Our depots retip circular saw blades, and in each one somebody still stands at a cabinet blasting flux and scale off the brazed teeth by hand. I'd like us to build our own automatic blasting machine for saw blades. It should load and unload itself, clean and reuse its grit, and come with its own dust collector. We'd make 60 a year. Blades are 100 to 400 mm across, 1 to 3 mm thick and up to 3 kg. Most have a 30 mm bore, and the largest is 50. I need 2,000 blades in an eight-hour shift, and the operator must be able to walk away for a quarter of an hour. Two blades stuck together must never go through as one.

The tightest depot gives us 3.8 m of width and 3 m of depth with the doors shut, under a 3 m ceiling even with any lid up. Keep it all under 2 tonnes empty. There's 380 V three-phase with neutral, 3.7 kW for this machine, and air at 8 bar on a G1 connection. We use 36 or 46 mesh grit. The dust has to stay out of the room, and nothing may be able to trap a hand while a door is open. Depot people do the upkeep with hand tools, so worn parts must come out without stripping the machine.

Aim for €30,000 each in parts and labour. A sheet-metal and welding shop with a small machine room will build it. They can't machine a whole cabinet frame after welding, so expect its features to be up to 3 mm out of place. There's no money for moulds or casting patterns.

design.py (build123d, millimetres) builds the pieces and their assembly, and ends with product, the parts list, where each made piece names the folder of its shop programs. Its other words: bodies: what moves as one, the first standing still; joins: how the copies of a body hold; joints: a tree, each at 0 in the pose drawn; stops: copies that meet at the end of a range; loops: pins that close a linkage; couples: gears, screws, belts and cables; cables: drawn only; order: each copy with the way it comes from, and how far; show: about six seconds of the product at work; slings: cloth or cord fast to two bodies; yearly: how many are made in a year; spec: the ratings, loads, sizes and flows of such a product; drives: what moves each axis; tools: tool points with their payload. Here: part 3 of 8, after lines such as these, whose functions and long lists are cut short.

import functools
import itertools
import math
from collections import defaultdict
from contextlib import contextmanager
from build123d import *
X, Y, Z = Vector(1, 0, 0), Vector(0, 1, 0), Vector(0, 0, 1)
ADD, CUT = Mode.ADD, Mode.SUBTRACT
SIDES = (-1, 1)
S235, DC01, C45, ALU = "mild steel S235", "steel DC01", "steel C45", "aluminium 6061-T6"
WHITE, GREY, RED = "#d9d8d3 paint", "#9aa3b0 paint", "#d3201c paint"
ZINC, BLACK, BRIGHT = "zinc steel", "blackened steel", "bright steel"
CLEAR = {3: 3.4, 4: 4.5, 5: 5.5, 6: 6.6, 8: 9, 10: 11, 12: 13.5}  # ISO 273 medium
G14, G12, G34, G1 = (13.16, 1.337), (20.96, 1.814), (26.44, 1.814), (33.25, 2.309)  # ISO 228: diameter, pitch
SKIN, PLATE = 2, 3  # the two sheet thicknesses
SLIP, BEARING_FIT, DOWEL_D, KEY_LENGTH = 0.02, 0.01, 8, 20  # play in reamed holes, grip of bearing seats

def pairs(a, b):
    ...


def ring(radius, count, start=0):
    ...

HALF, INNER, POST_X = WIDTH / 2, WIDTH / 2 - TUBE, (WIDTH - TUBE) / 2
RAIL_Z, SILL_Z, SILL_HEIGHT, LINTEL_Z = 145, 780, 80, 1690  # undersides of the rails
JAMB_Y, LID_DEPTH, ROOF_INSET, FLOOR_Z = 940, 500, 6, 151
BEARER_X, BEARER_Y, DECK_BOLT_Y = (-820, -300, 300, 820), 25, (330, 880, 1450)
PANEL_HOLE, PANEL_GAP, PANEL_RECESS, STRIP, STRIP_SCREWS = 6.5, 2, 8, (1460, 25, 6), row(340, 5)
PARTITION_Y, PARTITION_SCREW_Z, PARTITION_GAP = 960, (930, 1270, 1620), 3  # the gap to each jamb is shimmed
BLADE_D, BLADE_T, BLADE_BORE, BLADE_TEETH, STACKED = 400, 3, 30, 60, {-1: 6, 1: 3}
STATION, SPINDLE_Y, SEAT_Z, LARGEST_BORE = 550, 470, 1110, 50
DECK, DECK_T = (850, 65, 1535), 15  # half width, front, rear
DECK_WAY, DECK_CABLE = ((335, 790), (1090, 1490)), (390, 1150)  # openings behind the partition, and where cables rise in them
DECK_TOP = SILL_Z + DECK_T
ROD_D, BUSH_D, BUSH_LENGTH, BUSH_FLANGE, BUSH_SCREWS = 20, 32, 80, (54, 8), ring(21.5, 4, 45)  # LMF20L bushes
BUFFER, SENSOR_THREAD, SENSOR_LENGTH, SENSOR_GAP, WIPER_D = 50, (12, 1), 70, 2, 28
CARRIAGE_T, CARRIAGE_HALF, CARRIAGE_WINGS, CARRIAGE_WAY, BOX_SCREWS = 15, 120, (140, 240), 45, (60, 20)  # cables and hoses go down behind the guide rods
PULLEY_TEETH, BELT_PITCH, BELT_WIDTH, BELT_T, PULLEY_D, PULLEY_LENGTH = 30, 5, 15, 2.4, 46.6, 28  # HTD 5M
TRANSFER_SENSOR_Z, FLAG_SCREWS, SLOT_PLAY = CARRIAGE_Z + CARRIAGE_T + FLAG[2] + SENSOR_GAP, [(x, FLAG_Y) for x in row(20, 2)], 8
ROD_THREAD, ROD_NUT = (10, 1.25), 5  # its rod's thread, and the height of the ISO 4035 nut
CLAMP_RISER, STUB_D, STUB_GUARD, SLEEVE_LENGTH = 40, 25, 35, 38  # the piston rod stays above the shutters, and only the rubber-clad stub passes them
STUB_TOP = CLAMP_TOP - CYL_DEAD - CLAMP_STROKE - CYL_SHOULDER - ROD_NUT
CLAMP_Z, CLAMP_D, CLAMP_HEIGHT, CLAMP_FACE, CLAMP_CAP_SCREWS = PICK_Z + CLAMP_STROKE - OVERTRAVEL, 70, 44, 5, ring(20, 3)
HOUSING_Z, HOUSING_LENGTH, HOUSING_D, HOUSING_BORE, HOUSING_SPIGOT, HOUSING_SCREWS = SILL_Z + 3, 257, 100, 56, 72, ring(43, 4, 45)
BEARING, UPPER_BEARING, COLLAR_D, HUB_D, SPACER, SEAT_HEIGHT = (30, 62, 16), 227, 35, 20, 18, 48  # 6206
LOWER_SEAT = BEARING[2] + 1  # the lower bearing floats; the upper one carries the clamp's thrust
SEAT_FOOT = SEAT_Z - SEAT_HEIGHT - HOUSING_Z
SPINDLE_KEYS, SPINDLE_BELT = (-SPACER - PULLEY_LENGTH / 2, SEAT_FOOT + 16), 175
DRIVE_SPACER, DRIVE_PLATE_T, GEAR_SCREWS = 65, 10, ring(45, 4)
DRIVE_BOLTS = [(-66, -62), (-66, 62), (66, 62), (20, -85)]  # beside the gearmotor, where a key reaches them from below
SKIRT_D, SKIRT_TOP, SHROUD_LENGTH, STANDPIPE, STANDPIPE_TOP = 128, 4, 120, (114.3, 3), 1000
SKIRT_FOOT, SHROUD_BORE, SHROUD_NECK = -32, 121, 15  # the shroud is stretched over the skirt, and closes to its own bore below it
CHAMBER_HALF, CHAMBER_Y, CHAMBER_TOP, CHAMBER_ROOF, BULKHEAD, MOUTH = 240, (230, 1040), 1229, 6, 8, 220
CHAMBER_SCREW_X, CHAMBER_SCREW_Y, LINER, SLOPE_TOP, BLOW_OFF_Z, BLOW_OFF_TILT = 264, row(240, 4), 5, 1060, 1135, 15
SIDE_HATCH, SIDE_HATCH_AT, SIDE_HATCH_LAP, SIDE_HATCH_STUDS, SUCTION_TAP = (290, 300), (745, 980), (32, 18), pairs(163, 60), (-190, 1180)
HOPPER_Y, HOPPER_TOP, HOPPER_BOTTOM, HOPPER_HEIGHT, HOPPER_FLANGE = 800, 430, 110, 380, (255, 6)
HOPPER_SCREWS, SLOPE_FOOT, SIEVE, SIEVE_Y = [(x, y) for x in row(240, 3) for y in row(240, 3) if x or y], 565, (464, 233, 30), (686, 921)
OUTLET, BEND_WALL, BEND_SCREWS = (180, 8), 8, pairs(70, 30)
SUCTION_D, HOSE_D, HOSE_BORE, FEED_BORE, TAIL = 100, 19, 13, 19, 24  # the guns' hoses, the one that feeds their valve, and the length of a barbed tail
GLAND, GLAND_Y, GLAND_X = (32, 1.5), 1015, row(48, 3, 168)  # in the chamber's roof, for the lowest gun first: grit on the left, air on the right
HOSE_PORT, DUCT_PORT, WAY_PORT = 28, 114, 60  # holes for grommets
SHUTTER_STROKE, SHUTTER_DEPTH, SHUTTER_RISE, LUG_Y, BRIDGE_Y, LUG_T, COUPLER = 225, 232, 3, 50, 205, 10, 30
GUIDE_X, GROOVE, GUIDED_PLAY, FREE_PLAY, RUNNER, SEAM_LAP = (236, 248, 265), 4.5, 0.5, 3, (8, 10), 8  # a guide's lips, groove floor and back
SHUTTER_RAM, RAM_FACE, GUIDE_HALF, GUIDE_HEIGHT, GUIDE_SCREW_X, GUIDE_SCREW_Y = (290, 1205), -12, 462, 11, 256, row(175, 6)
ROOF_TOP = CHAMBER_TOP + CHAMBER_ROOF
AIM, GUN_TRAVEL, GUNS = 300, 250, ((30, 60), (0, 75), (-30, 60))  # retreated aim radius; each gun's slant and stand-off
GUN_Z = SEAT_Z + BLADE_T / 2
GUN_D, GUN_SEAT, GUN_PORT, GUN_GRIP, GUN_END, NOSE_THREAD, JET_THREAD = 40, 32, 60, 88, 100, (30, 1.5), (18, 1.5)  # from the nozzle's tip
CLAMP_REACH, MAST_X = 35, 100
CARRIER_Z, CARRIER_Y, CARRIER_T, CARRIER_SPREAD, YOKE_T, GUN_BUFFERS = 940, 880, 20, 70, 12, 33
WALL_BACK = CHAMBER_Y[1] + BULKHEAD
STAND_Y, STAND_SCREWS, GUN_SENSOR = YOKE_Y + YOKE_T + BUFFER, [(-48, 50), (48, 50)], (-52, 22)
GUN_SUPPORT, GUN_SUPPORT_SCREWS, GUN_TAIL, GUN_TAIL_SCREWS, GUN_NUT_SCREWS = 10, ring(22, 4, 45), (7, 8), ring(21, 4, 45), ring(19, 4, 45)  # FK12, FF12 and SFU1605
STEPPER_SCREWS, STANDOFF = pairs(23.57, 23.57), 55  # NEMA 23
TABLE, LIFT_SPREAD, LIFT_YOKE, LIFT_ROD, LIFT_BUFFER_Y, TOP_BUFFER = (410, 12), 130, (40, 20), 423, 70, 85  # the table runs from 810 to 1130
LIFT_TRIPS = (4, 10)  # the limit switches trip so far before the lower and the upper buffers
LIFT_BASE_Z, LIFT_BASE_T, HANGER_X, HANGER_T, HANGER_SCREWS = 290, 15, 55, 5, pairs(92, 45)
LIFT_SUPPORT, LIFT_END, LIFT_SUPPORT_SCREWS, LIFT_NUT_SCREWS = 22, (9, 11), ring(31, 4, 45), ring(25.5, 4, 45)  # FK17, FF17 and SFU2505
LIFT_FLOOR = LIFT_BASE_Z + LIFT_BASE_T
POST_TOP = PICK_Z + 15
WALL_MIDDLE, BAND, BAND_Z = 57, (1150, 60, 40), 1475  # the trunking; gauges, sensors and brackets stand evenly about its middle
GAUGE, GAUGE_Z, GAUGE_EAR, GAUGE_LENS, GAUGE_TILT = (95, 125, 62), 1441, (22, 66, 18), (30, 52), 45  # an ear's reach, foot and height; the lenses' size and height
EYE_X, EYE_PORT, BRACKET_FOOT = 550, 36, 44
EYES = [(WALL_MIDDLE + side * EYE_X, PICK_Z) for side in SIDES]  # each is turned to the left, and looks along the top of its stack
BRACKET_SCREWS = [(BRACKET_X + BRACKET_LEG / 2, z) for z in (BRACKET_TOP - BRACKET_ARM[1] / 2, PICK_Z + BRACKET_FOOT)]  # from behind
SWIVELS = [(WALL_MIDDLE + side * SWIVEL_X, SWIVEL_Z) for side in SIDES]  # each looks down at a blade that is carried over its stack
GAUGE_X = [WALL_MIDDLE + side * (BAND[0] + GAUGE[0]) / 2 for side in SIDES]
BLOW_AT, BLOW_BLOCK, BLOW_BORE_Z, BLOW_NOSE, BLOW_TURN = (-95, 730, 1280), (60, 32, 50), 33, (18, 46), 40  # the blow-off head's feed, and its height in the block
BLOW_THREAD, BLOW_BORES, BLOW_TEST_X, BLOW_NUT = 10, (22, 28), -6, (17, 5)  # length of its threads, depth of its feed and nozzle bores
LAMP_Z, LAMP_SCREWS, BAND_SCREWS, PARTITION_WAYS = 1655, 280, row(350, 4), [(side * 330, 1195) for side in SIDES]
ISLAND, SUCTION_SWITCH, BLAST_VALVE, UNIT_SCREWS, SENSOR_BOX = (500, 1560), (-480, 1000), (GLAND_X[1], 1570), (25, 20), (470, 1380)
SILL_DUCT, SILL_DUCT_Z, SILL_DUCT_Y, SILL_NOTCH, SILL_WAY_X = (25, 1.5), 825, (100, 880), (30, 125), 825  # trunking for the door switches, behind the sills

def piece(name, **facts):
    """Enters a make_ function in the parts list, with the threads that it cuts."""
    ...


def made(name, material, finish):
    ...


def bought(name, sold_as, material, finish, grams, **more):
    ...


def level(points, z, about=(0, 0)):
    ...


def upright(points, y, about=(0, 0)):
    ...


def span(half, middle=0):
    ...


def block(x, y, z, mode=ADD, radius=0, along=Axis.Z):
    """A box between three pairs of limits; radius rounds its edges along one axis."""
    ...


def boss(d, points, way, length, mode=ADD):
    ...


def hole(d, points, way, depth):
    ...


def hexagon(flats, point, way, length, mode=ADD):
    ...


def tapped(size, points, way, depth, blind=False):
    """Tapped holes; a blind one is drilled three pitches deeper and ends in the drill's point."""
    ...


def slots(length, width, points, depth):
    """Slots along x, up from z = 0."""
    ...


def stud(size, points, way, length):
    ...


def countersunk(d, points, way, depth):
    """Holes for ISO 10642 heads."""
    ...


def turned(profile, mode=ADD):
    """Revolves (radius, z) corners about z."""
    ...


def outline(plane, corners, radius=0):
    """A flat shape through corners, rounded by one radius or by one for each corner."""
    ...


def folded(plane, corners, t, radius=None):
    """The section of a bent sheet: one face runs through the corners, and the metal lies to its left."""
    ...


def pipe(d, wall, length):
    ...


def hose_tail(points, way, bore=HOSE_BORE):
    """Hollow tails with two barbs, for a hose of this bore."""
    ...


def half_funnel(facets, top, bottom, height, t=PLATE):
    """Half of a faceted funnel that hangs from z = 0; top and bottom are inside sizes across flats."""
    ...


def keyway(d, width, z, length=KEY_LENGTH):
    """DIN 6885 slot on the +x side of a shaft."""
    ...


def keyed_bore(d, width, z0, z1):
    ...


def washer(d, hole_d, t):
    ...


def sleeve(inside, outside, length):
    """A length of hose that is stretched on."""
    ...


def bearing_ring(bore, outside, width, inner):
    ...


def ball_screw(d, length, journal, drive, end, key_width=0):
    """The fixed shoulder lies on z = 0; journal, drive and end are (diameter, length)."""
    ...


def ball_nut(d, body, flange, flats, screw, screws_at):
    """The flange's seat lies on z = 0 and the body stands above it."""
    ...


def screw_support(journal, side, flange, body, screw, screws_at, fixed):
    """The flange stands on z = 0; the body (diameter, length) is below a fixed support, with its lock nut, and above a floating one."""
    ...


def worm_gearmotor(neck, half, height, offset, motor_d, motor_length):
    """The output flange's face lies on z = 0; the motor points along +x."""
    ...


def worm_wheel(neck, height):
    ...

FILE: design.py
PAD_TOP, PAD_RECESS = CLAMP_Z + CLAMP_FACE + CLAMP_HEIGHT, LARGEST_BORE + 4  # the recess clears the largest adapter
PAD_BEARING, PAD_BEARING_NAME = (12, 28, 8), "ball bearing 6001-2RS 12 x 28 x 8"


@made("Clamp stub", C45, BLACK)
def make_clamp_stub():
    top, r, foot = STUB_TOP - PAD_TOP, (PAD_BEARING[0] + BEARING_FIT) / 2, 0.3 - PAD_BEARING[2]
    with BuildPart() as part:
        turned([(0, foot), (r - 0.5, foot), (r, foot + 0.5), (r, 0), (8, 0), (8, 8), (STUB_D / 2, 8), (STUB_D / 2, top - 1), (STUB_D / 2 - 1, top), (0, top)])
        tapped(5, [(0, 0, foot)], Z, 12, blind=True)
        tapped(ROD_THREAD, [(0, 0, top)], -Z, 20, blind=True)
    return part.part


STUB_SLEEVE = (6, STUB_TOP - PAD_TOP - 6)


@bought("Stub sleeve", "blast hose 24 x 35, cut 96 long", "rubber NR", "black rubber", 55)
def make_stub_sleeve():
    """Takes the lower gun's overspray, and hoods the pad's seal."""
    return sleeve(STUB_D, STUB_GUARD, STUB_SLEEVE[1] - STUB_SLEEVE[0])


@bought("Pad seal", "V-ring V-16A, nbr", "rubber NBR", "black rubber", 1)
def make_pad_seal():
    """Its lip runs on the pad's cap, and keeps grit from the bearing."""
    with BuildPart() as part:
        turned([(7.8, 2), (9, 2), (11.2, 0), (12, 0), (10, 2), (12, 2), (12, 5), (7.8, 5)])
    return part.part


@bought("Wear sleeve", "abrasion-proof hose 65 x 73, cut 38 long", "rubber NR", "black rubber", 42)
def make_wear_sleeve():
    """One clads the clamp pad, and one the blade seat."""
    return sleeve(CLAMP_D, CLAMP_D + 8, SLEEVE_LENGTH)


@made("Clamp pad", ALU, "anodised aluminium")
def make_clamp_pad():
    seat, r, recess = (PAD_BEARING[1] - BEARING_FIT) / 2, CLAMP_D / 2, PAD_RECESS / 2
    with BuildPart() as part:
        turned([(seat + 0.5, 0), (r - 1, 0), (r, -1), (r, -CLAMP_HEIGHT), (recess, -CLAMP_HEIGHT), (recess, 14 - CLAMP_HEIGHT), (12, 20 - CLAMP_HEIGHT),
                (12, -PAD_BEARING[2]), (seat, -PAD_BEARING[2]), (seat, -0.5)])
        tapped(4, level(CLAMP_CAP_SCREWS, 0), -Z, 9, blind=True)
    return part.part


@made("Pad cap", DC01, ZINC)
def make_pad_cap():
    with BuildPart() as part:
        pipe(54, 17.8, PLATE)
        hole(CLEAR[4], level(CLAMP_CAP_SCREWS, 0), Z, PLATE)
    return part.part


@made("Pad face", "rubber NR", "black rubber")
def make_pad_face():
    return washer(CLAMP_D, PAD_RECESS, CLAMP_FACE)


@bought("Pad inner ring", PAD_BEARING_NAME, "bearing steel", BRIGHT, 8)
def make_pad_inner_ring():
    return bearing_ring(*PAD_BEARING, True)


@bought("Pad outer ring", PAD_BEARING_NAME, "bearing steel", BRIGHT, 14)
def make_pad_outer_ring():
    return bearing_ring(*PAD_BEARING, False)


# ---------------------------------------------------------------- Deck and spindle

def deck_bolts():
    return [(x, y) for x in BEARER_X for y in DECK_BOLT_Y]


def chamber_screws():
    return [(side * CHAMBER_SCREW_X, sum(CHAMBER_Y) / 2 + y) for side in SIDES for y in CHAMBER_SCREW_Y]

@made("Deck", S235, GREY)
def make_deck():
    spindle, hopper, lifts = (0, SPINDLE_Y), (0, HOPPER_Y), [(side * STATION, SPINDLE_Y) for side in SIDES]
    rods = [(x, y + side * LIFT_SPREAD) for x, y in lifts for side in SIDES]
    with BuildPart() as part:
        block(span(DECK[0]), DECK[1:], (0, DECK_T), radius=10)
        block(span(HOPPER_TOP / 2 - 3), span(HOPPER_TOP / 2 - 3, HOPPER_Y), (0, DECK_T), CUT, radius=15)
        hole(HOUSING_SPIGOT + 0.4, [(*spindle, 0)], Z, DECK_T)
        hole(WIPER_D, level(rods, 0), Z, DECK_T)
        for side in SIDES:
            block([side * x for x in DECK_WAY[0]], DECK_WAY[1], (0, DECK_T), CUT, radius=20)
        tapped(10, level(deck_bolts(), 0) + level(DRIVE_BOLTS, 0, (-SPINDLE_BELT, SPINDLE_Y)), Z, DECK_T)
        hole(CLEAR[6], level(HOUSING_SCREWS, 0, spindle), Z, DECK_T)
        tapped(12, level(lifts, 0), Z, DECK_T)
        tapped(8, level(chamber_screws(), 0) + level(STAND_SCREWS, 0, (0, STAND_Y)) + [p for lift in lifts for p in level(HANGER_SCREWS, 0, lift)], Z, DECK_T)
        tapped(6, level(HOPPER_SCREWS, 0, hopper) + [p for lift in lifts for p in level(LIFT_SUPPORT_SCREWS + [(0, -LIFT_BUFFER_Y), (0, LIFT_BUFFER_Y)], 0, lift)], Z, DECK_T)
        tapped(5, [p for rod in rods for p in level(BUSH_SCREWS, 0, rod)], Z, DECK_T)
    return part.part


@bought("Deck seal", "self-adhesive soft foam strip 7 x 12, 1.7 m", "foam", "black foam", 15)
def make_deck_seal():
    """Fills the slot between the deck and the front sill."""
    with BuildPart() as part:
        block(span(DECK[0]), (0, 7), (-12, 0))
    return part.part


@made("Spindle housing", C45, BLACK)
def make_spindle_housing():
    seat, r, top, foot = (BEARING[1] - BEARING_FIT) / 2, HOUSING_D / 2, HOUSING_LENGTH, DECK_TOP - HOUSING_Z
    with BuildPart() as part:
        turned([(seat + 0.5, 0), (HOUSING_SPIGOT / 2 - 1, 0), (HOUSING_SPIGOT / 2, 1), (HOUSING_SPIGOT / 2, foot), (r, foot), (r, top - 1), (r - 1, top), (seat + 1, top), (seat, top - 1),
                (seat, UPPER_BEARING), (HOUSING_BORE / 2, UPPER_BEARING), (HOUSING_BORE / 2, LOWER_SEAT), (seat, LOWER_SEAT), (seat, 0.5)])
        tapped(6, level(HOUSING_SCREWS, foot), Z, 14, blind=True)
    return part.part


SPINDLE_ENDS, BEARING_SPACER = (1 - SPACER - PULLEY_LENGTH, SEAT_FOOT + 33), (38, 31)


@made("Spindle", C45, BRIGHT)
def make_spindle():
    (foot, top), hub, r, collar = SPINDLE_ENDS, HUB_D / 2, (BEARING[0] + BEARING_FIT) / 2, UPPER_BEARING + BEARING[2]
    with BuildPart() as part:
        turned([(0, foot), (hub - 1, foot), (hub, foot + 1), (hub, 1), (r - 1, 1), (r, 2), (r, collar), (COLLAR_D / 2, collar), (COLLAR_D / 2, SEAT_FOOT - 2), (COLLAR_D / 2 - 1, SEAT_FOOT),
                (hub, SEAT_FOOT), (hub, top - 1), (hub - 1, top), (0, top)])
        for z in SPINDLE_KEYS:
            extrude(keyway(HUB_D, 6, z), 6, mode=CUT)
        tapped(8, [(0, 0, foot)], Z, 18, blind=True)
        tapped(8, [(0, 0, top)], -Z, 18, blind=True)
    return part.part


@made("Spindle spacer", C45, BLACK)
def make_spindle_spacer():
    return washer(38, HUB_D + 0.2, SPACER)


@made("Bearing spacer", S235, BLACK)
def make_bearing_spacer():
    """Stands between the inner rings, so that the end screw's pull stays off the balls."""
    return washer(*BEARING_SPACER, UPPER_BEARING - BEARING[2])


@made("Blade seat", C45, BLACK)
def make_blade_seat():
    """Its skirt slings the grit off, and makes a labyrinth with the housing."""
    skirt = HOUSING_D / 2 + 1.5
    with BuildPart() as part:
        turned([(0, 0), (24, 0), (24, -12), (skirt, -12), (skirt, SKIRT_FOOT), (SKIRT_D / 2, SKIRT_FOOT), (SKIRT_D / 2, SKIRT_TOP), (CLAMP_D / 2, SKIRT_TOP), (CLAMP_D / 2, SEAT_HEIGHT - 1), (CLAMP_D / 2 - 1, SEAT_HEIGHT), (0, SEAT_HEIGHT)])
        keyed_bore(HUB_D, 6, 0, SEAT_HEIGHT)
    return part.part


@bought("Shroud", "abrasion-proof hose 121 x 132, cut 120 long", "rubber NR", "black rubber", 270)
def make_shroud():
    """Turns with the seat, takes the upper gun's overspray, and hangs over the standpipe."""
    grip, bore, edge = SKIRT_D / 2, SHROUD_BORE / 2, SHROUD_LENGTH - SKIRT_TOP + SKIRT_FOOT
    inside = [(bore, 0), (bore, edge - SHROUD_NECK), (grip - 0.3, edge), (grip - 0.3, SHROUD_LENGTH)]
    with BuildPart() as part:
        turned(inside + [(r + LINER + 0.3, z) for r, z in inside[::-1]])
    return part.part


@made("Seat cover", "rubber NR", "black rubber")
def make_seat_cover():
    return washer(SKIRT_D + 2 * LINER, CLAMP_D + 0.5, LINER)


ADAPTER = (HUB_D - 0.1, BLADE_BORE - 0.2)  # its pilots in the seat and in the blade


@made("Bore adapter", "alloy steel 42CrMo4", BLACK)
def make_bore_adapter():
    # Adapter and centring posts are change parts; only the set for a 30 bore is drawn
    pilot, r = ADAPTER[0] / 2, ADAPTER[1] / 2
    with BuildPart() as part:
        turned([(CLEAR[8] / 2, -10), (pilot - 0.5, -10), (pilot, -9.5), (pilot, 0), (r, 0), (r, 7), (11, 15), (7, 15), (7, 6), (CLEAR[8] / 2, 6)])
    return part.part


SPINDLE_BEARING = "ball bearing 6206-2RS 30 x 62 x 16"


@bought("Spindle inner ring", SPINDLE_BEARING, "bearing steel", BRIGHT, 80)
def make_spindle_inner_ring():
    return bearing_ring(*BEARING, True)


@bought("Spindle outer ring", SPINDLE_BEARING, "bearing steel", BRIGHT, 120)
def make_spindle_outer_ring():
    return bearing_ring(*BEARING, False)


@bought("Spindle seal", "rotary shaft seal 35 x 62 x 7, type AS, nbr", "rubber NBR", "black rubber", 22)
def make_spindle_seal():
    with BuildPart() as part:
        turned([(BEARING[1] / 2, 0), (BEARING[1] / 2, 7), (COLLAR_D / 2, 7), (COLLAR_D / 2, 2), (COLLAR_D / 2 + 3, 2), (COLLAR_D / 2 + 3, 5), (29, 5), (29, 0)])
    return part.part


SPINDLE_GEAR, SPINDLE_GEAR_SIZES = "worm gearbox size 40, 30:1, with motor 0.37 kW 400 V 1370 rpm, 50 N m", (58, 50, 78, 40, 138, 215)
DRIVE_FACE = SILL_Z - DRIVE_SPACER - DRIVE_PLATE_T


@bought("Spindle gearmotor", SPINDLE_GEAR, "aluminium", "#3f6fa8 paint", 8300)
def make_spindle_gearmotor():
    return worm_gearmotor(*SPINDLE_GEAR_SIZES)


@bought("Spindle gear shaft", SPINDLE_GEAR, "steel", BRIGHT, 900)
def make_spindle_gear_shaft():
    neck, seat = SPINDLE_GEAR_SIZES[0], HOUSING_Z - SPACER - PULLEY_LENGTH - DRIVE_FACE
    with BuildPart() as part:
        worm_wheel(neck, SPINDLE_GEAR_SIZES[2])
        boss(25, [(0, 0, -neck)], Z, neck + seat)
        boss(HUB_D, [(0, 0, seat)], Z, PULLEY_LENGTH - 1)
        extrude(keyway(HUB_D, 6, seat + PULLEY_LENGTH / 2), 6, mode=CUT)
        tapped(8, [(0, 0, seat + PULLEY_LENGTH - 1)], -Z, 18)
    return part.part


TURN_SENSOR = (SPINDLE_BELT, 42)


@made("Turn flag", DC01, ZINC)
def make_turn_flag():
    """Holds the spindle's pulley on, and passes the sensor once a turn."""
    with BuildPart() as part:
        with BuildSketch():
            Circle(15)
            with Locations((0, 26)):
                RectangleRounded(18, 48, 3)
            Circle(CLEAR[8] / 2, mode=CUT)
        extrude(amount=PLATE)
    return part.part


@made("Drive plate", S235, ZINC)
def make_drive_plate():
    with BuildPart() as part:
        extrude(outline(Plane.XY, [(-88, -102), (66, -102), (66, 22), (SPINDLE_BELT + 22, 22), (SPINDLE_BELT + 22, 79), (-88, 79)], 8), DRIVE_PLATE_T)
        hole(56, [(0, 0, 0)], Z, DRIVE_PLATE_T)
        hole(CLEAR[6], level(GEAR_SCREWS, 0), Z, DRIVE_PLATE_T)
        slots(CLEAR[10] + SLOT_PLAY, CLEAR[10], DRIVE_BOLTS, DRIVE_PLATE_T)  # the drive slides here to tighten the belt
        tapped(SENSOR_THREAD, [(*TURN_SENSOR, 0)], Z, DRIVE_PLATE_T)
    return part.part


@bought("Spacer sleeve", "spacer sleeve 10.5 x 22 x 65, steel", "steel", ZINC, 150)
def make_spacer_sleeve():
    return washer(22, 10.5, DRIVE_SPACER)


@piece("Saw blade", bought="carbide-tipped circular saw blade 400 x 3 x 30, 60 teeth", material="steel", finish=BRIGHT, grams=2850, prop=True)
def make_saw_blade():
    tips, gullets = ring(BLADE_D / 2, BLADE_TEETH), ring(BLADE_D / 2 - 11, BLADE_TEETH, 1)
    with BuildPart() as part:
        with BuildSketch():
            Polygon(*[corner for tooth in zip(tips, gullets) for corner in tooth], align=None)
            Circle(BLADE_BORE / 2, mode=CUT)
        extrude(amount=BLADE_T)
    return part.part


# ---------------------------------------------------------------- Stack lifts

LIFT_SCREW, LIFT_GEAR, LIFT_GEAR_SIZES = "ball screw and nut 25 x 5, thread 433 long, 16.9 kN", "worm gearbox size 30, 6:1, hollow shaft, with brake motor 0.18 kW 400 V 1350 rpm, 6.5 N m", (26, 40, 63, 30, 110, 230)
LIFT_JOURNAL, LIFT_DRIVE = (17, 59), (14, 55)


@bought("Lift screw", LIFT_SCREW, "bearing steel", BRIGHT, 1700)
def make_lift_screw():
    return ball_screw(25, SILL_Z - sum(LIFT_END) - LIFT_FLOOR - LIFT_SUPPORT, LIFT_JOURNAL, LIFT_DRIVE, (17, 14), 5)


@bought("Lift nut", LIFT_SCREW, "bearing steel", "grey steel", 380)
def make_lift_nut():
    return ball_nut(25, 40, 62, 48, 6, LIFT_NUT_SCREWS)


@bought("Lift thrust support", "fixed screw support FK17, paired angular contact bearings and lock nut", "steel", BLACK, 750)
def make_lift_thrust_support():
    return screw_support(17, 61, LIFT_SUPPORT, (50, 23), 6, LIFT_SUPPORT_SCREWS, True)


@bought("Lift end support", "floating screw support FF17, ball bearing", "steel", BLACK, 430)
def make_lift_end_support():
    return screw_support(17, 61, LIFT_END[0], (50, LIFT_END[1]), 6, LIFT_SUPPORT_SCREWS, False)


@bought("Lift gearmotor", LIFT_GEAR, "aluminium", "#3f6fa8 paint", 6400)
def make_lift_gearmotor():
    return worm_gearmotor(*LIFT_GEAR_SIZES)


@bought("Lift gear sleeve", LIFT_GEAR, "steel", BRIGHT, 450)
def make_lift_gear_sleeve():
    neck, height = LIFT_GEAR_SIZES[0], LIFT_GEAR_SIZES[2]
    with BuildPart() as part:
        worm_wheel(neck, height)
        keyed_bore(LIFT_DRIVE[0], 5, -neck - height, -neck)
    return part.part


@made("Lift base", S235, GREY)
def make_lift_base():
    with BuildPart() as part:
        block(span(110), span(90), (0, LIFT_BASE_T), radius=10)
        hole(50.4, [(0, 0, 0)], Z, LIFT_BASE_T)
        hole(CLEAR[6], level(GEAR_SCREWS, 0), Z, LIFT_BASE_T)
        tapped(6, level(LIFT_SUPPORT_SCREWS + [(0, -LIFT_BUFFER_Y), (0, LIFT_BUFFER_Y)], 0), Z, LIFT_BASE_T)
        tapped(8, level(HANGER_SCREWS, 0), Z, LIFT_BASE_T)
    return part.part


LIFT_SENSORS = [BUFFER + LIFT_TRIPS[0], SILL_Z - TOP_BUFFER - LIFT_TRIPS[1] - LIFT_FLOOR]  # where the edges of the yoke trip them


@made("Lift hanger", S235, GREY)
def make_lift_hanger():
    height = SILL_Z - LIFT_FLOOR
    with BuildPart() as part:
        extrude(folded(Plane.XZ, [(110, height), (HANGER_X, height), (HANGER_X, 0), (110, 0)], HANGER_T), 70, both=True)
        hole(CLEAR[8], level(HANGER_SCREWS[2:], 0), Z, height)
        tapped(SENSOR_THREAD, [(HANGER_X, 0, z) for z in LIFT_SENSORS], X, HANGER_T)
    return part.part


@made("Lift yoke", S235, ZINC)
def make_lift_yoke():
    half, t = LIFT_YOKE
    with BuildPart() as part:
        right = [(18, -LIFT_SPREAD - 20), (half, -45), (half, 45), (18, LIFT_SPREAD + 20)]
        extrude(outline(Plane.XY, right + [(-x, y) for x, y in right[::-1]], 10), t)
        hole(40.6, [(0, 0, 0)], Z, t)
        hole(CLEAR[8], [(0, side * LIFT_SPREAD, 0) for side in SIDES], Z, t)
        tapped(6, level(LIFT_NUT_SCREWS, 0), Z, t)
    return part.part


@made("Stack table", S235, ZINC)
def make_stack_table():
    with BuildPart() as part:
        pipe(TABLE[0], (TABLE[0] - LARGEST_BORE - 2) / 2, TABLE[1])
        hole(90, [(side * 125, 0, 0) for side in SIDES], Z, TABLE[1])  # finger room under the last blade
        countersunk(8, [(0, side * LIFT_SPREAD, TABLE[1]) for side in SIDES], -Z, TABLE[1])
    return part.part


@made("Centring post", "alloy steel 42CrMo4", BLACK)
def make_centring_post():
    r, top = BLADE_BORE / 2 - 0.5, POST_TOP - DECK_TOP
    with BuildPart() as part:
        turned([(0, -3), (4.7, -3), (4.7, 0), (r, 0), (r, top - 10), (9, top), (0, top)])
        stud(12, [(0, 0, -3)], -Z, DECK_T - 3)
        hole(8, [(-r, 0, 15)], X, 2 * r)  # tommy bar
    return part.part


# ---------------------------------------------------------------- Blast chamber and hopper

CHAMBER_HEIGHT, CHAMBER_OUT = CHAMBER_TOP - DECK_TOP, CHAMBER_HALF + PLATE
SLOPE = [(CHAMBER_Y[0], SLOPE_TOP), (SLOPE_FOOT, DECK_TOP + 1)]  # the foot is bedded in sealant, as the walls are


def chamber_side():
    extrude(folded(Plane.XZ, [(CHAMBER_HALF, CHAMBER_HEIGHT), (CHAMBER_HALF, 0), (CHAMBER_SCREW_X + 14, 0)], PLATE), (CHAMBER_Y[1] - CHAMBER_Y[0]) / 2, both=True)
    hole(CLEAR[8], [(CHAMBER_SCREW_X, y, 0) for y in CHAMBER_SCREW_Y], Z, PLATE)


def hatch_opening(x, y=0, z=0):
    """The way in to sieves, guns, boots and liners, in a piece whose origin lies at y and z."""
    block(x, span(SIDE_HATCH[0] / 2, SIDE_HATCH_AT[0] - y), span(SIDE_HATCH[1] / 2, SIDE_HATCH_AT[1] - z), CUT, radius=15, along=Axis.X)


@made("Chamber side", S235, GREY)
def make_chamber_side():
    with BuildPart() as part:
        chamber_side()
    return part.part


@made("Hatch side", S235, GREY)
def make_hatch_side():
    with BuildPart() as part:
        chamber_side()
        hatch_opening((CHAMBER_HALF, CHAMBER_OUT), sum(CHAMBER_Y) / 2, DECK_TOP)
    return part.part


def hatch_plate(t, stud_hole):
    with BuildPart() as part:
        block(*[span(size / 2 + lap) for size, lap in zip(SIDE_HATCH, SIDE_HATCH_LAP)], (0, t), radius=10)
        hole(stud_hole, level(SIDE_HATCH_STUDS, 0), Z, t)
    return part.part


@made("Chamber hatch", S235, GREY)
def make_chamber_hatch():
    return hatch_plate(PLATE, CLEAR[10])


@made("Hatch liner", "rubber NR", "black rubber")
def make_hatch_liner():
    """Lines the hatch and seals it."""
    return hatch_plate(LINER, 14)


@bought("Hatch stud", "weld stud M8 x 30, ISO 13918 RD, steel 4.8", "mild steel", ZINC, 12)
def make_hatch_stud():
    with BuildPart() as part:
        boss(12, [(0, 0, 0)], Z, 2)  # weld collar
        stud(8, [(0, 0, 2)], Z, 28)
    return part.part


@made("Chamber front", S235, GREY)
def make_chamber_front():
    with BuildPart() as part:
        block(span(CHAMBER_OUT), (-PLATE, 0), (0, CHAMBER_HEIGHT))
        hole(13.5, [(0, -PLATE, BLOW_OFF_Z - DECK_TOP)], Y, PLATE)
    return part.part


def carrier_rods():
    return [(side * CARRIER_SPREAD, CARRIER_Z) for side in SIDES]


@made("Bulkhead", S235, GREY)
def make_bulkhead():
    at = lambda points: [(x, 0, z - DECK_TOP) for x, z in points]
    about = lambda points, middle: at((middle[0] + x, middle[1] + z) for x, z in points)
    with BuildPart() as part:
        block(span(CHAMBER_OUT), (0, BULKHEAD), (0, CHAMBER_HEIGHT))
        block((90, 200), (0, BULKHEAD), span(45, GUN_Z - DECK_TOP), CUT, radius=10, along=Axis.Y)  # air inlet
        hole(BUSH_D + 0.4, at(carrier_rods()), Y, BULKHEAD)
        tapped(5, [p for rod in carrier_rods() for p in about(BUSH_SCREWS, rod)], Y, BULKHEAD)
        tapped(4, about(GUN_TAIL_SCREWS, (0, CARRIER_Z)), Y, BULKHEAD)
        tapped(6, at((side * GUN_BUFFERS, CARRIER_Z) for side in SIDES), Y, BULKHEAD)
        tapped(G14, at([SUCTION_TAP]), Y, BULKHEAD)
    return part.part


@bought("Suction tap", "pressure tapping G1/4 with sintered filter, 6 mm push-in", "brass", "brass", 25)
def make_suction_tap():
    with BuildPart() as part:
        hexagon(17, (0, 0, 0), Z, 16)
        stud(G14, [(0, 0, 0)], -Z, BULKHEAD)
        Hole(2)
    return part.part


HOOD, HOOD_Z = (100, 55, STAND_Y - WALL_BACK - 4), CARRIER_Z + 37


@made("Screw hood", S235, GREY)
def make_screw_hood():
    """Keeps fingers, and dust from the air inlet, off the carrier's screw and rods."""
    half, apron, length = HOOD
    with BuildPart() as part:
        extrude(folded(Plane.XZ, [(-half, -apron), (-half, 0), (half, 0), (half, -apron)], PLATE), length / 2, both=True)
    return part.part


def grommet(bore, port, wall):
    r = port / 2
    with BuildPart() as part:
        turned([(bore / 2, -2), (r + 2, -2), (r + 2, 0), (r, 0), (r, wall), (r + 0.7, wall), (r - 1, wall + 2), (bore / 2, wall + 2)])
    return part.part


@bought("Panel grommet", "rubber grommet 22 x 28, for 2 mm panel", "rubber NBR", "black rubber", 3)
def make_panel_grommet():
    return grommet(22, HOSE_PORT, SKIN)


@bought("Duct grommet", "rubber grommet 106 x 114, for 2 mm panel", "rubber NBR", "black rubber", 14)
def make_duct_grommet():
    return grommet(106, DUCT_PORT, SKIN)


@bought("Way grommet", "rubber grommet 54 x 60, for 2 mm panel", "rubber NBR", "black rubber", 6)
def make_way_grommet():
    return grommet(54, WAY_PORT, SKIN)


@made("Inlet baffle", S235, GREY)
def make_inlet_baffle():
    with BuildPart() as part:
        extrude(folded(Plane.XY, [(72, 0), (72, 45), (-72, 45), (-72, 0)], PLATE), 75, both=True)
    return part.part


def hose_glands():
    return [(side * x, GLAND_Y) for side in SIDES for x in GLAND_X]


@made("Chamber roof", S235, GREY)
def make_chamber_roof():
    wide, rear = GUIDE_SCREW_X + 10, WALL_BACK - SPINDLE_Y
    right = [(wide, -GUIDE_HALF), (wide, GUIDE_HALF), (CHAMBER_OUT, GUIDE_HALF + 20), (CHAMBER_OUT, rear)]
    with BuildPart() as part:
        extrude(outline(Plane.XY, right + [(-x, y) for x, y in right[::-1]], 3), CHAMBER_ROOF)
        block(span(MOUTH), span(MOUTH), (0, CHAMBER_ROOF), CUT, radius=60)
        tapped(4, [(side * GUIDE_SCREW_X, y, 0) for side in SIDES for y in GUIDE_SCREW_Y], Z, CHAMBER_ROOF)
        tapped(GLAND, level(hose_glands(), 0, (0, -SPINDLE_Y)), Z, CHAMBER_ROOF)
    return part.part


def slope_place():
    down = Vector(0, SLOPE[1][0] - SLOPE[0][0], SLOPE[1][1] - SLOPE[0][1])
    return Plane((0, *SLOPE[0]), x_dir=X, z_dir=X.cross(down)).location, down.length, down.Y / down.length


@made("Chamber slope", S235, GREY)
def make_chamber_slope():
    """Sheds the grit from the front of the chamber into the hopper."""
    _, length, cosine = slope_place()
    with BuildPart() as part:
        block(span(CHAMBER_HALF), (0, length), (0, PLATE))
        with BuildSketch():
            with Locations((0, (SPINDLE_Y - CHAMBER_Y[0]) / cosine - 1)):
                SlotOverall(HOUSING_D / cosine + 7, HOUSING_D + 3, rotation=90)
        extrude(amount=PLATE, mode=CUT)
    return part.part


SLOPE_ANGLE = math.degrees(math.acos(slope_place()[2]))
STANDPIPE_Z = SLOPE_TOP - (SPINDLE_Y - CHAMBER_Y[0]) * math.tan(math.radians(SLOPE_ANGLE)) + PLATE / slope_place()[2]


@made("Standpipe", S235, GREY)
def make_standpipe():
    """Welded all round on the slope, so that no grit passes beside the spindle."""
    d, wall = STANDPIPE
    with BuildPart() as part:
        turned([(d / 2 - wall, -d), (d / 2, -d), (d / 2, STANDPIPE_TOP - STANDPIPE_Z), (d / 2 - wall, STANDPIPE_TOP - STANDPIPE_Z)])
        split(bisect_by=Plane.XY.rotated((-SLOPE_ANGLE, 0, 0)))
    return part.part


LINER_TOP, LINER_SEAM = CHAMBER_TOP - 6, SLOPE[1][0] + 6


@made("Slope liner", "rubber NR", "black rubber")
def make_slope_liner():
    (y0, z0), (_, z1) = SLOPE
    with BuildPart() as part:
        extrude(outline(Plane.YZ, [(y0 + 6, z0 + 8), (LINER_SEAM - 1, z1 + 10), (LINER_SEAM - 1, LINER_TOP), (y0 + 6, LINER_TOP)], 3), LINER / 2, both=True)
    return part.part


def side_liner():
    block(span(LINER / 2), (LINER_SEAM, CHAMBER_Y[1] - 6), (DECK_TOP + 10, LINER_TOP), radius=3, along=Axis.X)


@made("Side liner", "rubber NR", "black rubber")
def make_side_liner():
    with BuildPart() as part:
        side_liner()
    return part.part


@made("Hatch side liner", "rubber NR", "black rubber")
def make_hatch_side_liner():
    with BuildPart() as part:
        side_liner()
        hatch_opening(span(LINER / 2))
    return part.part


@made("Front liner", "rubber NR", "black rubber")
def make_front_liner():
    with BuildPart() as part:
        block(span(CHAMBER_HALF - 7), (0, LINER), (SLOPE_TOP + 10 - BLOW_OFF_Z, LINER_TOP - BLOW_OFF_Z), radius=3, along=Axis.Y)
        hole(24, [(0, 0, 0)], Y, LINER)
    return part.part


@bought("Blow-off nozzle", "air blow-off nozzle G1/4 with swivel tip, brass, 8 mm push-in", "brass", "brass", 45)
def make_blow_off_nozzle():
    """Its tip is turned down, and the jet sweeps the blade from the teeth to the pad."""
    ball, aim = (0, 0, -12), -Z.rotate(Axis.X, -BLOW_OFF_TILT)
    with BuildPart() as part:
        hexagon(17, (0, 0, 0), Z, 16)
        stud(G14, [(0, 0, 0)], -Z, 9)
        turned([(0, -9), (5.5, -9), (5.5, -14), (4.5, -16), (0, -16)])
        boss(5.5, [ball], aim, 11)
        hole(3.5, [(0, 0, 16)], -Z, 29)
        hole(3, [ball], aim, 11)
    return part.part


@bought("Blow-off nut", "lock nut G1/4, brass", "brass", "brass", 6)
def make_blow_off_nut():
    return thin_nut(G14, *BLOW_NUT)


def hopper_plate(t):
    block(span(HOPPER_FLANGE[0]), span(HOPPER_FLANGE[0]), (0, t), radius=10)
    hole(CLEAR[6], level(HOPPER_SCREWS, 0), Z, t)


@made("Grate", S235, "grey steel")
def make_grate():
    """Guards the hopper while the sieves are out."""
    with BuildPart() as part:
        hopper_plate(PLATE)
        with BuildSketch():
            with GridLocations(40, 40, 10, 10):
                Circle(14)
        extrude(amount=PLATE, mode=CUT)
    return part.part


@made("Sieve", DC01, "grey steel")
def make_sieve():
    """Two lie loose between the chamber's walls, and are drawn out through the hatch by their lips."""
    length, width, lip = SIEVE
    with BuildPart() as part:
        extrude(folded(Plane.XZ, [(-length / 2, 0), (length / 2, 0), (length / 2, lip)], PLATE), width / 2, both=True)
        with BuildSketch():
            with GridLocations(134, 12, 3, 17):
                Rectangle(124, 3)
        extrude(amount=PLATE, mode=CUT)
    return part.part


@made("Hopper flange", S235, GREY)
def make_hopper_flange():
    with BuildPart() as part:
        hopper_plate(HOPPER_FLANGE[1])
        block(span(HOPPER_TOP / 2 - 2), span(HOPPER_TOP / 2 - 2), (0, HOPPER_FLANGE[1]), CUT, radius=5)
    return part.part


@made("Hopper half", S235, GREY)
def make_hopper_half():
    with BuildPart() as part:
        half_funnel(4, HOPPER_TOP, HOPPER_BOTTOM, HOPPER_HEIGHT)
    return part.part


@made("Outlet plate", S235, GREY)
def make_outlet_plate():
    return washer(180, SUCTION_D - 4, PLATE)


@made("Hopper outlet", S235, GREY)
def make_hopper_outlet():
    d, t = OUTLET
    with BuildPart() as part:
        pipe(d, (d - SUCTION_D + 4) / 2, t)
        tapped(8, level(BEND_SCREWS, 0), Z, t)
    return part.part


@bought("Suction bend", "wear bend 100 x 8, 90 degrees, white cast iron, flanged, with hose tail", "cast iron", GREY, 4700)
def make_suction_bend():
    bore = SUCTION_D - 4
    with BuildPart() as part:
        with BuildLine(Plane.YZ) as path:
            JernArc((0, 0), (0, -1), SUCTION_D, 90)
        with BuildSketch():
            Circle(bore / 2 + BEND_WALL)
            Circle(bore / 2, mode=CUT)
        sweep(path=path.line)
        turned([(bore / 2 + 6, 0), (OUTLET[0] / 2, 0), (OUTLET[0] / 2, -OUTLET[1]), (bore / 2 + 6, -OUTLET[1])])
        boss(SUCTION_D, [(0, SUCTION_D, -SUCTION_D)], Y, 50)
        hole(bore, [(0, SUCTION_D, -SUCTION_D)], Y, 50)
        hole(CLEAR[8], level(BEND_SCREWS, 0), -Z, OUTLET[1])
    return part.part


# ---------------------------------------------------------------- Shutters; the rear one, shut, from the spindle's axis

@made("Shutter", S235, ZINC)
def make_shutter():
    """Its edge and its runner straddle the guide beside the ram, which alone steers it; the far edge only lies in its groove."""
    with BuildPart() as part:
        block((FREE_PLAY - GUIDE_X[1], GUIDE_X[1] - GUIDED_PLAY), (0, SHUTTER_DEPTH), (0, PLATE), radius=3)
        hole(STUB_GUARD + 5, [(0, 0, 0)], Z, PLATE)  # closes round the clamp's stub
    return part.part


@made("Shutter facing", "rubber NR", "black rubber")
def make_shutter_facing():
    """Half of its edge laps under the other shutter, so that the seam is covered."""
    half, back, lap = GUIDE_X[0] - 3, SHUTTER_DEPTH - 1, SEAM_LAP
    with BuildPart() as part:
        extrude(outline(Plane.XY, [(-half, lap + 1), (0, lap + 1), (0, -lap), (half, -lap), (half, back), (-half, back)], [3, 0, 0, 3, 3, 3]), -2)
        hole(STUB_GUARD + 1, [(0, 0, 0)], -Z, 2)
    return part.part


RUNNER_X, BRIDGE_RISE = GUIDE_X[2] + GUIDED_PLAY, GUIDE_HEIGHT + 1 - SHUTTER_RISE - PLATE
BRIDGE = [(212, 16), (205, 0), (GUIDE_X[0] - 2, 0), (GUIDE_X[0] - 2, BRIDGE_RISE), (RUNNER_X + RUNNER[0], BRIDGE_RISE)]  # from the shutter, over the guide


@made("Shutter lug", S235, ZINC)
def make_shutter_lug():
    x, z = SHUTTER_RAM[0], SHUTTER_RAM[1] - ROOF_TOP - SHUTTER_RISE - PLATE
    with BuildPart() as part:
        extrude(outline(Plane.XZ, [*BRIDGE, (BRIDGE[-1][0], z - 14), (x + 16, z - 14), (x + 16, 16)], [6, 0, 0, 1, 0, 6, 6, 10]), -LUG_T)
        tapped(8, [(x, 0, z)], Y, LUG_T)
    return part.part


@made("Shutter bridge", S235, ZINC)
def make_shutter_bridge():
    with BuildPart() as part:
        extrude(outline(Plane.XZ, [*BRIDGE, (BRIDGE[-1][0], 16)], [6, 0, 0, 1, 0, 4]), -LUG_T)
    return part.part


@made("Shutter runner", S235, ZINC)
def make_shutter_runner():
    with BuildPart() as part:
        block((0, RUNNER[0]), (0, SHUTTER_DEPTH), (-RUNNER[1], 0))
    return part.part


@bought("Rod coupler", "floating joint M8, takes up 1 mm and 5 degrees", "steel", ZINC, 60)
def make_rod_coupler():
    # Drawn rigid
    with BuildPart() as part:
        hexagon(13, (0, 0, 0), Z, 10)
        boss(20, [(0, 0, 10)], Z, COUPLER - 10)
        stud(8, [(0, 0, COUPLER)], Z, LUG_T)
        tapped(8, [(0, 0, 0)], Z, 14)
    return part.part


def guide_section():
    (edge, floor, back), roof = GUIDE_X, SHUTTER_RISE + GROOVE
    return [(edge, 0), (back, 0), (back, GUIDE_HEIGHT), (edge, GUIDE_HEIGHT), (edge, roof), (floor, roof), (floor, SHUTTER_RISE), (edge, SHUTTER_RISE)]


@made("Shutter guide", "acetal (POM)", "white plastic")
def make_shutter_guide():
    with BuildPart() as part:
        extrude(outline(Plane.XZ, guide_section()), GUIDE_HALF, both=True)
        countersunk(4, [(GUIDE_SCREW_X, y, GUIDE_HEIGHT) for y in GUIDE_SCREW_Y], -Z, GUIDE_HEIGHT)
    return part.part


@made("Ram bracket", S235, GREY)
def make_ram_bracket():
    with BuildPart() as part:
        extrude(outline(Plane.XZ, [(CHAMBER_OUT - SHUTTER_RAM[0], -55), (22, -20), (22, 21), (CHAMBER_OUT - SHUTTER_RAM[0], 21)], [0, 8, 8, 0]), -8)
        hole(22.5, [(0, 0, 0)], Y, 8)
    return part.part


SHUTTER_UNIT, NOSE = "round air cylinder 20 x 225, adjustable air cushions 0.6 J, flow controls, magnetic piston, with reed switches, 188 N at 6 bar", (22, 1.5)  # ISO 6432


@bought("Shutter cylinder", SHUTTER_UNIT, "stainless steel", "stainless steel", 290)
def make_shutter_cylinder():
    foot = -68 - SHUTTER_STROKE
    with BuildPart() as part:
        turned([(0, foot), (13.5, foot), (13.5, foot + 20), (10.7, foot + 20), (10.7, -20), (13.5, -20), (13.5, 0), (0, 0)])
        stud(NOSE, [(0, 0, 0)], Z, 20)
        hole(20, [(0, 0, foot + 21)], Z, -foot - 42)
        hole(8.1, [(0, 0, -21)], Z, 41)
    return part.part


@bought("Shutter piston", SHUTTER_UNIT, "stainless steel", "chrome", 130)
def make_shutter_piston():
    with BuildPart() as part:
        turned([(0, -47), (9.9, -47), (9.9, -21), (4, -21), (4, 24 + SHUTTER_STROKE), (0, 24 + SHUTTER_STROKE)])
        stud(8, [(0, 0, 24 + SHUTTER_STROKE)], Z, 20)
    return part.part


def thin_nut(size, flats, height):
    with BuildPart() as part:
        hexagon(flats, (0, 0, 0), Z, height)
        tapped(size, [(0, 0, 0)], Z, height)
    return part.part


@bought("Nose nut", "cylinder mounting nut M22 x 1.5", "steel", ZINC, 30)
def make_nose_nut():
    return thin_nut(NOSE, 30, 8)


# ---------------------------------------------------------------- Suction guns; z runs back from the nozzle's tip

NOZZLE, NOZZLE_SEAT, NUT_MOUTH, BARB = (20, 8, 45), 46.2, 16.5, 29


@made("Gun body", ALU, "anodised aluminium")
def make_gun_body():
    r, seat, chamber = GUN_D / 2, GUN_SEAT / 2, (JET_THREAD[0] - JET_THREAD[1]) / 2
    with BuildPart() as part:
        turned([(0, 22), (13.8, 22), (13.8, 26), (r - 1, 26), (r, 27), (r, GUN_GRIP - 10), (seat - 0.03, GUN_GRIP - 10), (seat - 0.03, GUN_END - 1), (seat - 1, GUN_END), (0, GUN_END)])
        stud(NOSE_THREAD, [(0, 0, 22)], -Z, 12)
        hole(2 * chamber, [(0, 0, 10)], Z, GUN_END)
        hole(NOZZLE[0] + 0.2, [(0, 0, 10)], Z, NOZZLE_SEAT - 10)
        tapped(JET_THREAD, [(0, 0, GUN_END)], -Z, 18)
        tapped(G14, [(-r, 0, GUN_PORT)], X, 15)
    return part.part


@bought("Nozzle", "blast nozzle, boron carbide, 20 x 8 x 45", "ceramic", "grey steel", 28)
def make_nozzle():
    d, bore, length = NOZZLE
    with BuildPart() as part:
        turned([(bore / 2, 0), (8, 0), (8, 6), (d / 2, 6), (d / 2, length), (8, length), (bore / 2, length - 16)])
    return part.part


@piece("Nozzle ring", bought="ORING 17x1.5")
def make_nozzle_ring():
    with BuildPart() as part:
        Torus(9.25, 0.75)
    return part.part


@made("Nozzle nut", "brass C360", "brass")
def make_nozzle_nut():
    """Knurled, to change the nozzle by hand."""
    with BuildPart() as part:
        turned([(NUT_MOUTH / 2, 2), (18, 2), (19, 3), (19, 22), (18, 23), (NUT_MOUTH / 2, 23)])
        hole(NOSE_THREAD[0] + 0.6, [(0, 0, 6)], Z, 4)  # thread relief
        tapped(NOSE_THREAD, [(0, 0, 23)], -Z, 13)
    return part.part

JET_TIP, JET_ROOT, JET_STEP, JET_END, JET_BORE, ELBOW = 53, 86, 92, 118, (4, 8), (8, 0, 132)


@made("Air jet", C45, BLACK)
def make_air_jet():
    with BuildPart() as part:
        turned([(0, JET_TIP), (3, JET_TIP), (4, JET_TIP + 2), (4, JET_ROOT), (0, JET_ROOT)])
        stud(JET_THREAD, [(0, 0, JET_ROOT)], Z, JET_END - JET_ROOT)
        hole(JET_BORE[0], [(0, 0, JET_TIP)], Z, JET_END)
        turned([(0, JET_STEP - 0.3 * JET_BORE[1]), (JET_BORE[1] / 2, JET_STEP), (JET_BORE[1] / 2, JET_END), (0, JET_END)], CUT)
    return part.part


@bought("Jet sleeve", "rubber hose 7.5 x 11, cut 28 long", "rubber NR", "#c9a24a rubber", 2)
def make_jet_sleeve():
    return washer(11, 7.5, 28)


@bought("Jet nut", "lock nut M18 x 1.5, thin, brass", "brass", "brass", 12)
def make_jet_nut():
    return thin_nut(JET_THREAD, 24, 5)


@bought("Jet elbow", "hose elbow 90 degrees with swivel nut M18 x 1.5 and sealing ring, barbed for hose 13 mm, brass", "brass", "brass", 70)
def make_jet_elbow():
    """Turns the air hose aside, so that it hangs beside the guns."""
    reach, _, axis = ELBOW
    with BuildPart() as part:
        hexagon(24, (0, 0, JET_END - 11), Z, 14)
        boss(18, [(0, 0, JET_END)], Z, axis + 9 - JET_END)
        boss(HOSE_BORE, [(0, 0, axis)], X, reach)
        hose_tail([ELBOW], X)
        tapped(JET_THREAD, [(0, 0, JET_END - 11)], Z, 11)
        hole(JET_BORE[1] + 2, [(0, 0, JET_END)], Z, axis + 6 - JET_END)
        hole(HOSE_BORE - 4, [(0, 0, axis)], X, reach)
    return part.part


@bought("Grit barb", "hose barb fitting G1/4, hose 13 mm, straight, brass", "brass", "brass", 30)
def make_grit_barb():
    with BuildPart() as part:
        hexagon(17, (0, 0, 0), Z, 7)
        stud(G14, [(0, 0, 0)], -Z, 9)
        turned([(0, 7), (6.5, 7), (6.5, 19), (7.2, 19), (6.5, 24), (7.2, 24), (6, BARB), (0, BARB)])
        Hole(4.5)
    return part.part


HOSE_WALL, HOSE_END, CLIP_BAND, CLIP_BITE = 3, 21, (9, 0.7), 0.4


@bought("Hose end", "antistatic rubber hose 13 x 19, 10 bar: the length that lies on a tail", "rubber NR", "black rubber", 4)
def make_hose_end():
    return washer(HOSE_BORE + 2 * HOSE_WALL, HOSE_BORE, HOSE_END)


@bought("Feed hose end", "rubber air hose 19 x 25, 10 bar: the length that lies on a tail", "rubber NR", "black rubber", 5)
def make_feed_hose_end():
    return washer(FEED_BORE + 2 * HOSE_WALL, FEED_BORE, HOSE_END)


@bought("Duct end", "antistatic abrasion-proof suction hose 100: the length that lies on a spigot", "rubber NR", "grey rubber", 22)
def make_duct_end():
    return washer(SUCTION_D + 2 * HOSE_WALL, SUCTION_D, HOSE_END)


def hose_clip(bore):
    r = bore / 2 + HOSE_WALL - CLIP_BITE + CLIP_BAND[1]
    with BuildPart() as part:
        pipe(2 * r, CLIP_BAND[1], CLIP_BAND[0])
        boss(7, [(-7, r + 3.2, CLIP_BAND[0] / 2)], X, 14)  # worm
    return part.part


@bought("Hose clip", "worm-drive hose clip 12 to 22, band 9, DIN 3017", "stainless steel 304", "stainless steel", 7)
def make_hose_clip():
    return hose_clip(HOSE_BORE)


@bought("Feed hose clip", "worm-drive hose clip 20 to 32, band 9, DIN 3017", "stainless steel 304", "stainless steel", 9)
def make_feed_hose_clip():
    return hose_clip(FEED_BORE)


@bought("Duct clip", "worm-drive hose clip 90 to 110, band 9, DIN 3017", "stainless steel 304", "stainless steel", 21)
def make_duct_clip():
    return hose_clip(SUCTION_D)


PINCH_X, CLAMP_HALF, CLAMP_RADIUS, SLIT = -27, 22, 4, 2


@made("Gun clamp", ALU, "anodised aluminium")
def make_gun_clamp():
    with BuildPart() as part:
        block((-36, CLAMP_REACH), span(CLAMP_HALF), span(10), radius=CLAMP_RADIUS)
        Hole(GUN_SEAT / 2)
        block((-36, 0), span(SLIT / 2), span(10), CUT)
        hole(CLEAR[6], [(PINCH_X, CLAMP_HALF, 0)], -Y, CLAMP_HALF)
        tapped(6, [(PINCH_X, -SLIT / 2, 0)], -Y, CLAMP_HALF - SLIT / 2)
        tapped(10, [(CLAMP_REACH, 0, 0)], -X, CLAMP_REACH - GUN_SEAT / 2 + 2)
    return part.part


@made("Gun rod", C45, BLACK)
def make_gun_rod():
    length = MAST_X - CLAMP_REACH
    with BuildPart() as part:
        turned([(0, -3), (3.8, -3), (3.8, 0), (9, 0), (9, length), (0, length)])
        stud(10, [(0, 0, -3)], -Z, 13)
        tapped(8, [(0, 0, length)], -Z, 18, blind=True)
        hole(5, [(-9, 0, 15)], X, 18)  # tommy bar
    return part.part


# ---------------------------------------------------------------- Gun carrier

def gun_place(slant, stand_off):
    back = Vector(0, math.cos(math.radians(slant)), math.sin(math.radians(slant)))
    return Plane(Vector(0, SPINDLE_Y + AIM, GUN_Z) + back * stand_off, x_dir=X, z_dir=back).location


def gun_grips():
    return [(gun_place(*gun) * Pos(0, 0, GUN_GRIP)).position for gun in GUNS]


@made("Gun mast", S235, BLACK)
def make_gun_mast():
    top, middle, low = gun_grips()
    corners = [(-12, -32), (32, -32), (low.Y - CARRIER_Y + 20, low.Z - CARRIER_Z + 10), (middle.Y - CARRIER_Y + 20, middle.Z - CARRIER_Z), (40, top.Z - CARRIER_Z + 18), (-12, top.Z - CARRIER_Z + 18)]
    with BuildPart() as part:
        extrude(outline(Plane.YZ, corners, 8), 10)
        hole(CLEAR[8], [(0, p.Y - CARRIER_Y, p.Z - CARRIER_Z) for p in gun_grips()], X, 10)
    return part.part


@made("Carrier bar", S235, BLACK)
def make_carrier_bar():
    with BuildPart() as part:
        block(span(MAST_X), (0, CARRIER_T), span(22))
        hole(CLEAR[8], [(x, 0, 0) for x, _ in carrier_rods()], Y, CARRIER_T)
    return part.part


@made("Carrier yoke", S235, ZINC)
def make_carrier_yoke():
    with BuildPart() as part:
        block(span(90), (0, YOKE_T), span(32), radius=10, along=Axis.Y)
        hole(28.4, [(0, 0, 0)], Y, YOKE_T)
        hole(CLEAR[8], [(x, 0, 0) for x, _ in carrier_rods()], Y, YOKE_T)
        tapped(5, upright(GUN_NUT_SCREWS, 0), Y, YOKE_T)
    return part.part


@made("Motor stand", S235, GREY)
def make_motor_stand():
    axis = (0, CARRIER_Z - DECK_TOP)
    with BuildPart() as part:
        extrude(folded(Plane.YZ, [(0, axis[1] + 45), (0, 0), (68, 0)], BULKHEAD, 10), 68, both=True)
        hole(36.4, upright([axis], 0), Y, BULKHEAD)
        hole(CLEAR[8], level(STAND_SCREWS, 0), Z, BULKHEAD)
        tapped(4, upright(GUN_SUPPORT_SCREWS, 0, axis), Y, BULKHEAD)
        tapped(5, upright(STEPPER_SCREWS, 0, axis), Y, BULKHEAD)
        tapped(6, upright([(side * GUN_BUFFERS, 0) for side in SIDES], 0, axis), Y, BULKHEAD)
        tapped(SENSOR_THREAD, upright([GUN_SENSOR], 0, axis), Y, BULKHEAD)
    return part.part


GUN_SCREW, STEPPER = "ball screw and nut 16 x 5, thread 337 long, 13.5 kN", "NEMA stepper motor 23, 56 x 76, D shaft 8, 1.9 N m, 24 V 3 A"


@bought("Gun screw", GUN_SCREW, "bearing steel", BRIGHT, 530)
def make_gun_screw():
    return ball_screw(16, STAND_Y - WALL_BACK - GUN_SUPPORT - sum(GUN_TAIL), (12, 36), (10, 15), (10, 11))


@bought("Gun nut", GUN_SCREW, "bearing steel", "grey steel", 220)
def make_gun_nut():
    return ball_nut(16, 28, 48, 40, 5, GUN_NUT_SCREWS)


@bought("Gun thrust support", "fixed screw support FK12, paired angular contact bearings and lock nut", "steel", BLACK, 260)
def make_gun_thrust_support():
    return screw_support(12, 44, GUN_SUPPORT, (36, 17), 4, GUN_SUPPORT_SCREWS, True)


@bought("Gun end support", "floating screw support FF12, ball bearing", "steel", BLACK, 170)
def make_gun_end_support():
    return screw_support(10, 42, GUN_TAIL[0], (34, GUN_TAIL[1]), 4, GUN_TAIL_SCREWS, False)


COUPLING_GAP, COUPLING_SCREWS = 19, [(4.5, 5), (3.5, 25)]  # from the stand; height of each shaft's flat, and the screw's place


@bought("Coupling", "jaw coupling 25 x 30, set-screw hubs, bores 8 and 10, 5 N m", "aluminium", "aluminium", 32)
def make_coupling():
    with BuildPart() as part:
        turned([(5.01, 0), (12.5, 0), (12.5, 30), (4.01, 30), (4.01, 15), (5.01, 15)])
        for z in (10, 19):
            turned([(11, z), (13, z), (13, z + 1), (11, z + 1)], CUT)
        tapped(4, [(12.5, 0, z) for _, z in COUPLING_SCREWS], -X, 10)
    return part.part


@piece("Set screw", bought="ISO4026 M4x8")
def make_set_screw():
    with BuildPart() as part:
        turned([(0, -8), (1.5, -8), (2, -7.5), (2, 0), (0, 0)])
        hexagon(2, (0, 0, 0), -Z, 3, CUT)
    return part.part


@bought("Standoff", "hexagon standoff M5 x 55, male and female, steel", "steel", ZINC, 20)
def make_standoff():
    with BuildPart() as part:
        hexagon(8, (0, 0, 0), Z, STANDOFF)
        stud(5, [(0, 0, 0)], -Z, 7)
        tapped(5, [(0, 0, STANDOFF)], -Z, 12)
    return part.part


@bought("Stepper", STEPPER, "steel", "black paint", 850)
def make_stepper():
    with BuildPart() as part:
        block(span(28.2), span(28.2), (-5, 0), radius=4)
        block(span(28.2), span(28.2), (-76, -5))
        for x, y in pairs(24, 24):
            block(span(5.5, x), span(5.5, y), (-76, -5), CUT)
        boss(38.1, [(0, 0, 0)], Z, 1.6)
        hole(8.1, [(0, 0, 2)], -Z, 12)
        hole(36.2, [(0, 0, -9.9)], -Z, 50.2)
        hole(5.2, level(STEPPER_SCREWS, 0), -Z, 5)
    return part.part


@bought("Stepper rotor", STEPPER, "steel", BRIGHT, 250)
def make_stepper_rotor():
    with BuildPart() as part:
        turned([(0, -60), (18, -60), (18, -10), (4, -10), (4, 21), (0, 21)])
        block((3.5, 5), span(4), (5, 21), CUT)
    return part.part


# ---------------------------------------------------------------- Partition and what it carries

def unit_screws():
    boxes = [(side * SENSOR_BOX[0] + u, SENSOR_BOX[1] + v) for side in SIDES for u, v in pairs(*BOX_SCREWS)]
    return boxes + [(x + u, z + v) for x, z in (ISLAND, SUCTION_SWITCH, BLAST_VALVE) for u, v in pairs(*UNIT_SCREWS)]


def lamp_screws():
    return [(side * LAMP_SCREWS, LAMP_Z) for side in SIDES]


def band_screws():
    ears = [(x + u, GAUGE_Z + v) for x in GAUGE_X for u, v in gauge_ears()]
    return ears + [(WALL_MIDDLE + x, BAND_Z) for x in BAND_SCREWS]


def gauge_ears():
    return [(side * (GAUGE[0] + GAUGE_EAR[0]) / 2, GAUGE_EAR[1] + GAUGE_EAR[2] / 2) for side in SIDES]


def bracket_screws():
    return [(WALL_MIDDLE + side * x, z) for side in SIDES for x, z in BRACKET_SCREWS]


def sill_ways():
    return [(side * SILL_WAY_X, SILL_DUCT_Z) for side in SIDES]


@made("Partition", DC01, "#b4c2d8 paint")
def make_partition():
    foot, flange, half = DECK_TOP + 1, PARTITION_Y - JAMB_Y + 18, INNER - PARTITION_GAP
    with BuildPart() as part:
        extrude(folded(Plane.XY.offset(foot), [(half, SKIN - flange), (half, SKIN), (-half, SKIN), (-half, SKIN - flange)], SKIN), LINTEL_Z - foot)
        block(span(CHAMBER_OUT + 3), (0, SKIN), (foot, ROOF_TOP + 3), CUT)
        block(span(CHAMBER_SCREW_X + 17), (0, SKIN), (foot, foot + 16), CUT)
        hole(CLEAR[8], [(-INNER, JAMB_Y - PARTITION_Y, z) for z in PARTITION_SCREW_Z], X, 2 * INNER)
        hole(CLEAR[5], upright(unit_screws() + bracket_screws(), 0), Y, SKIN)
        hole(PANEL_HOLE, upright(lamp_screws() + band_screws(), 0), Y, SKIN)
        hole(18.5, upright(SWIVELS, 0), Y, SKIN)
        hole(EYE_PORT, upright(EYES, 0), Y, SKIN)
        hole(13.5, [(BLOW_AT[0], 0, BLOW_AT[2])], Y, SKIN)
        hole(WAY_PORT, upright(PARTITION_WAYS, 0), Y, SKIN)
        hole(HOSE_PORT, upright([*sill_ways(), (WALL_MIDDLE, BAND_Z)], 0), Y, SKIN)
    return part.part
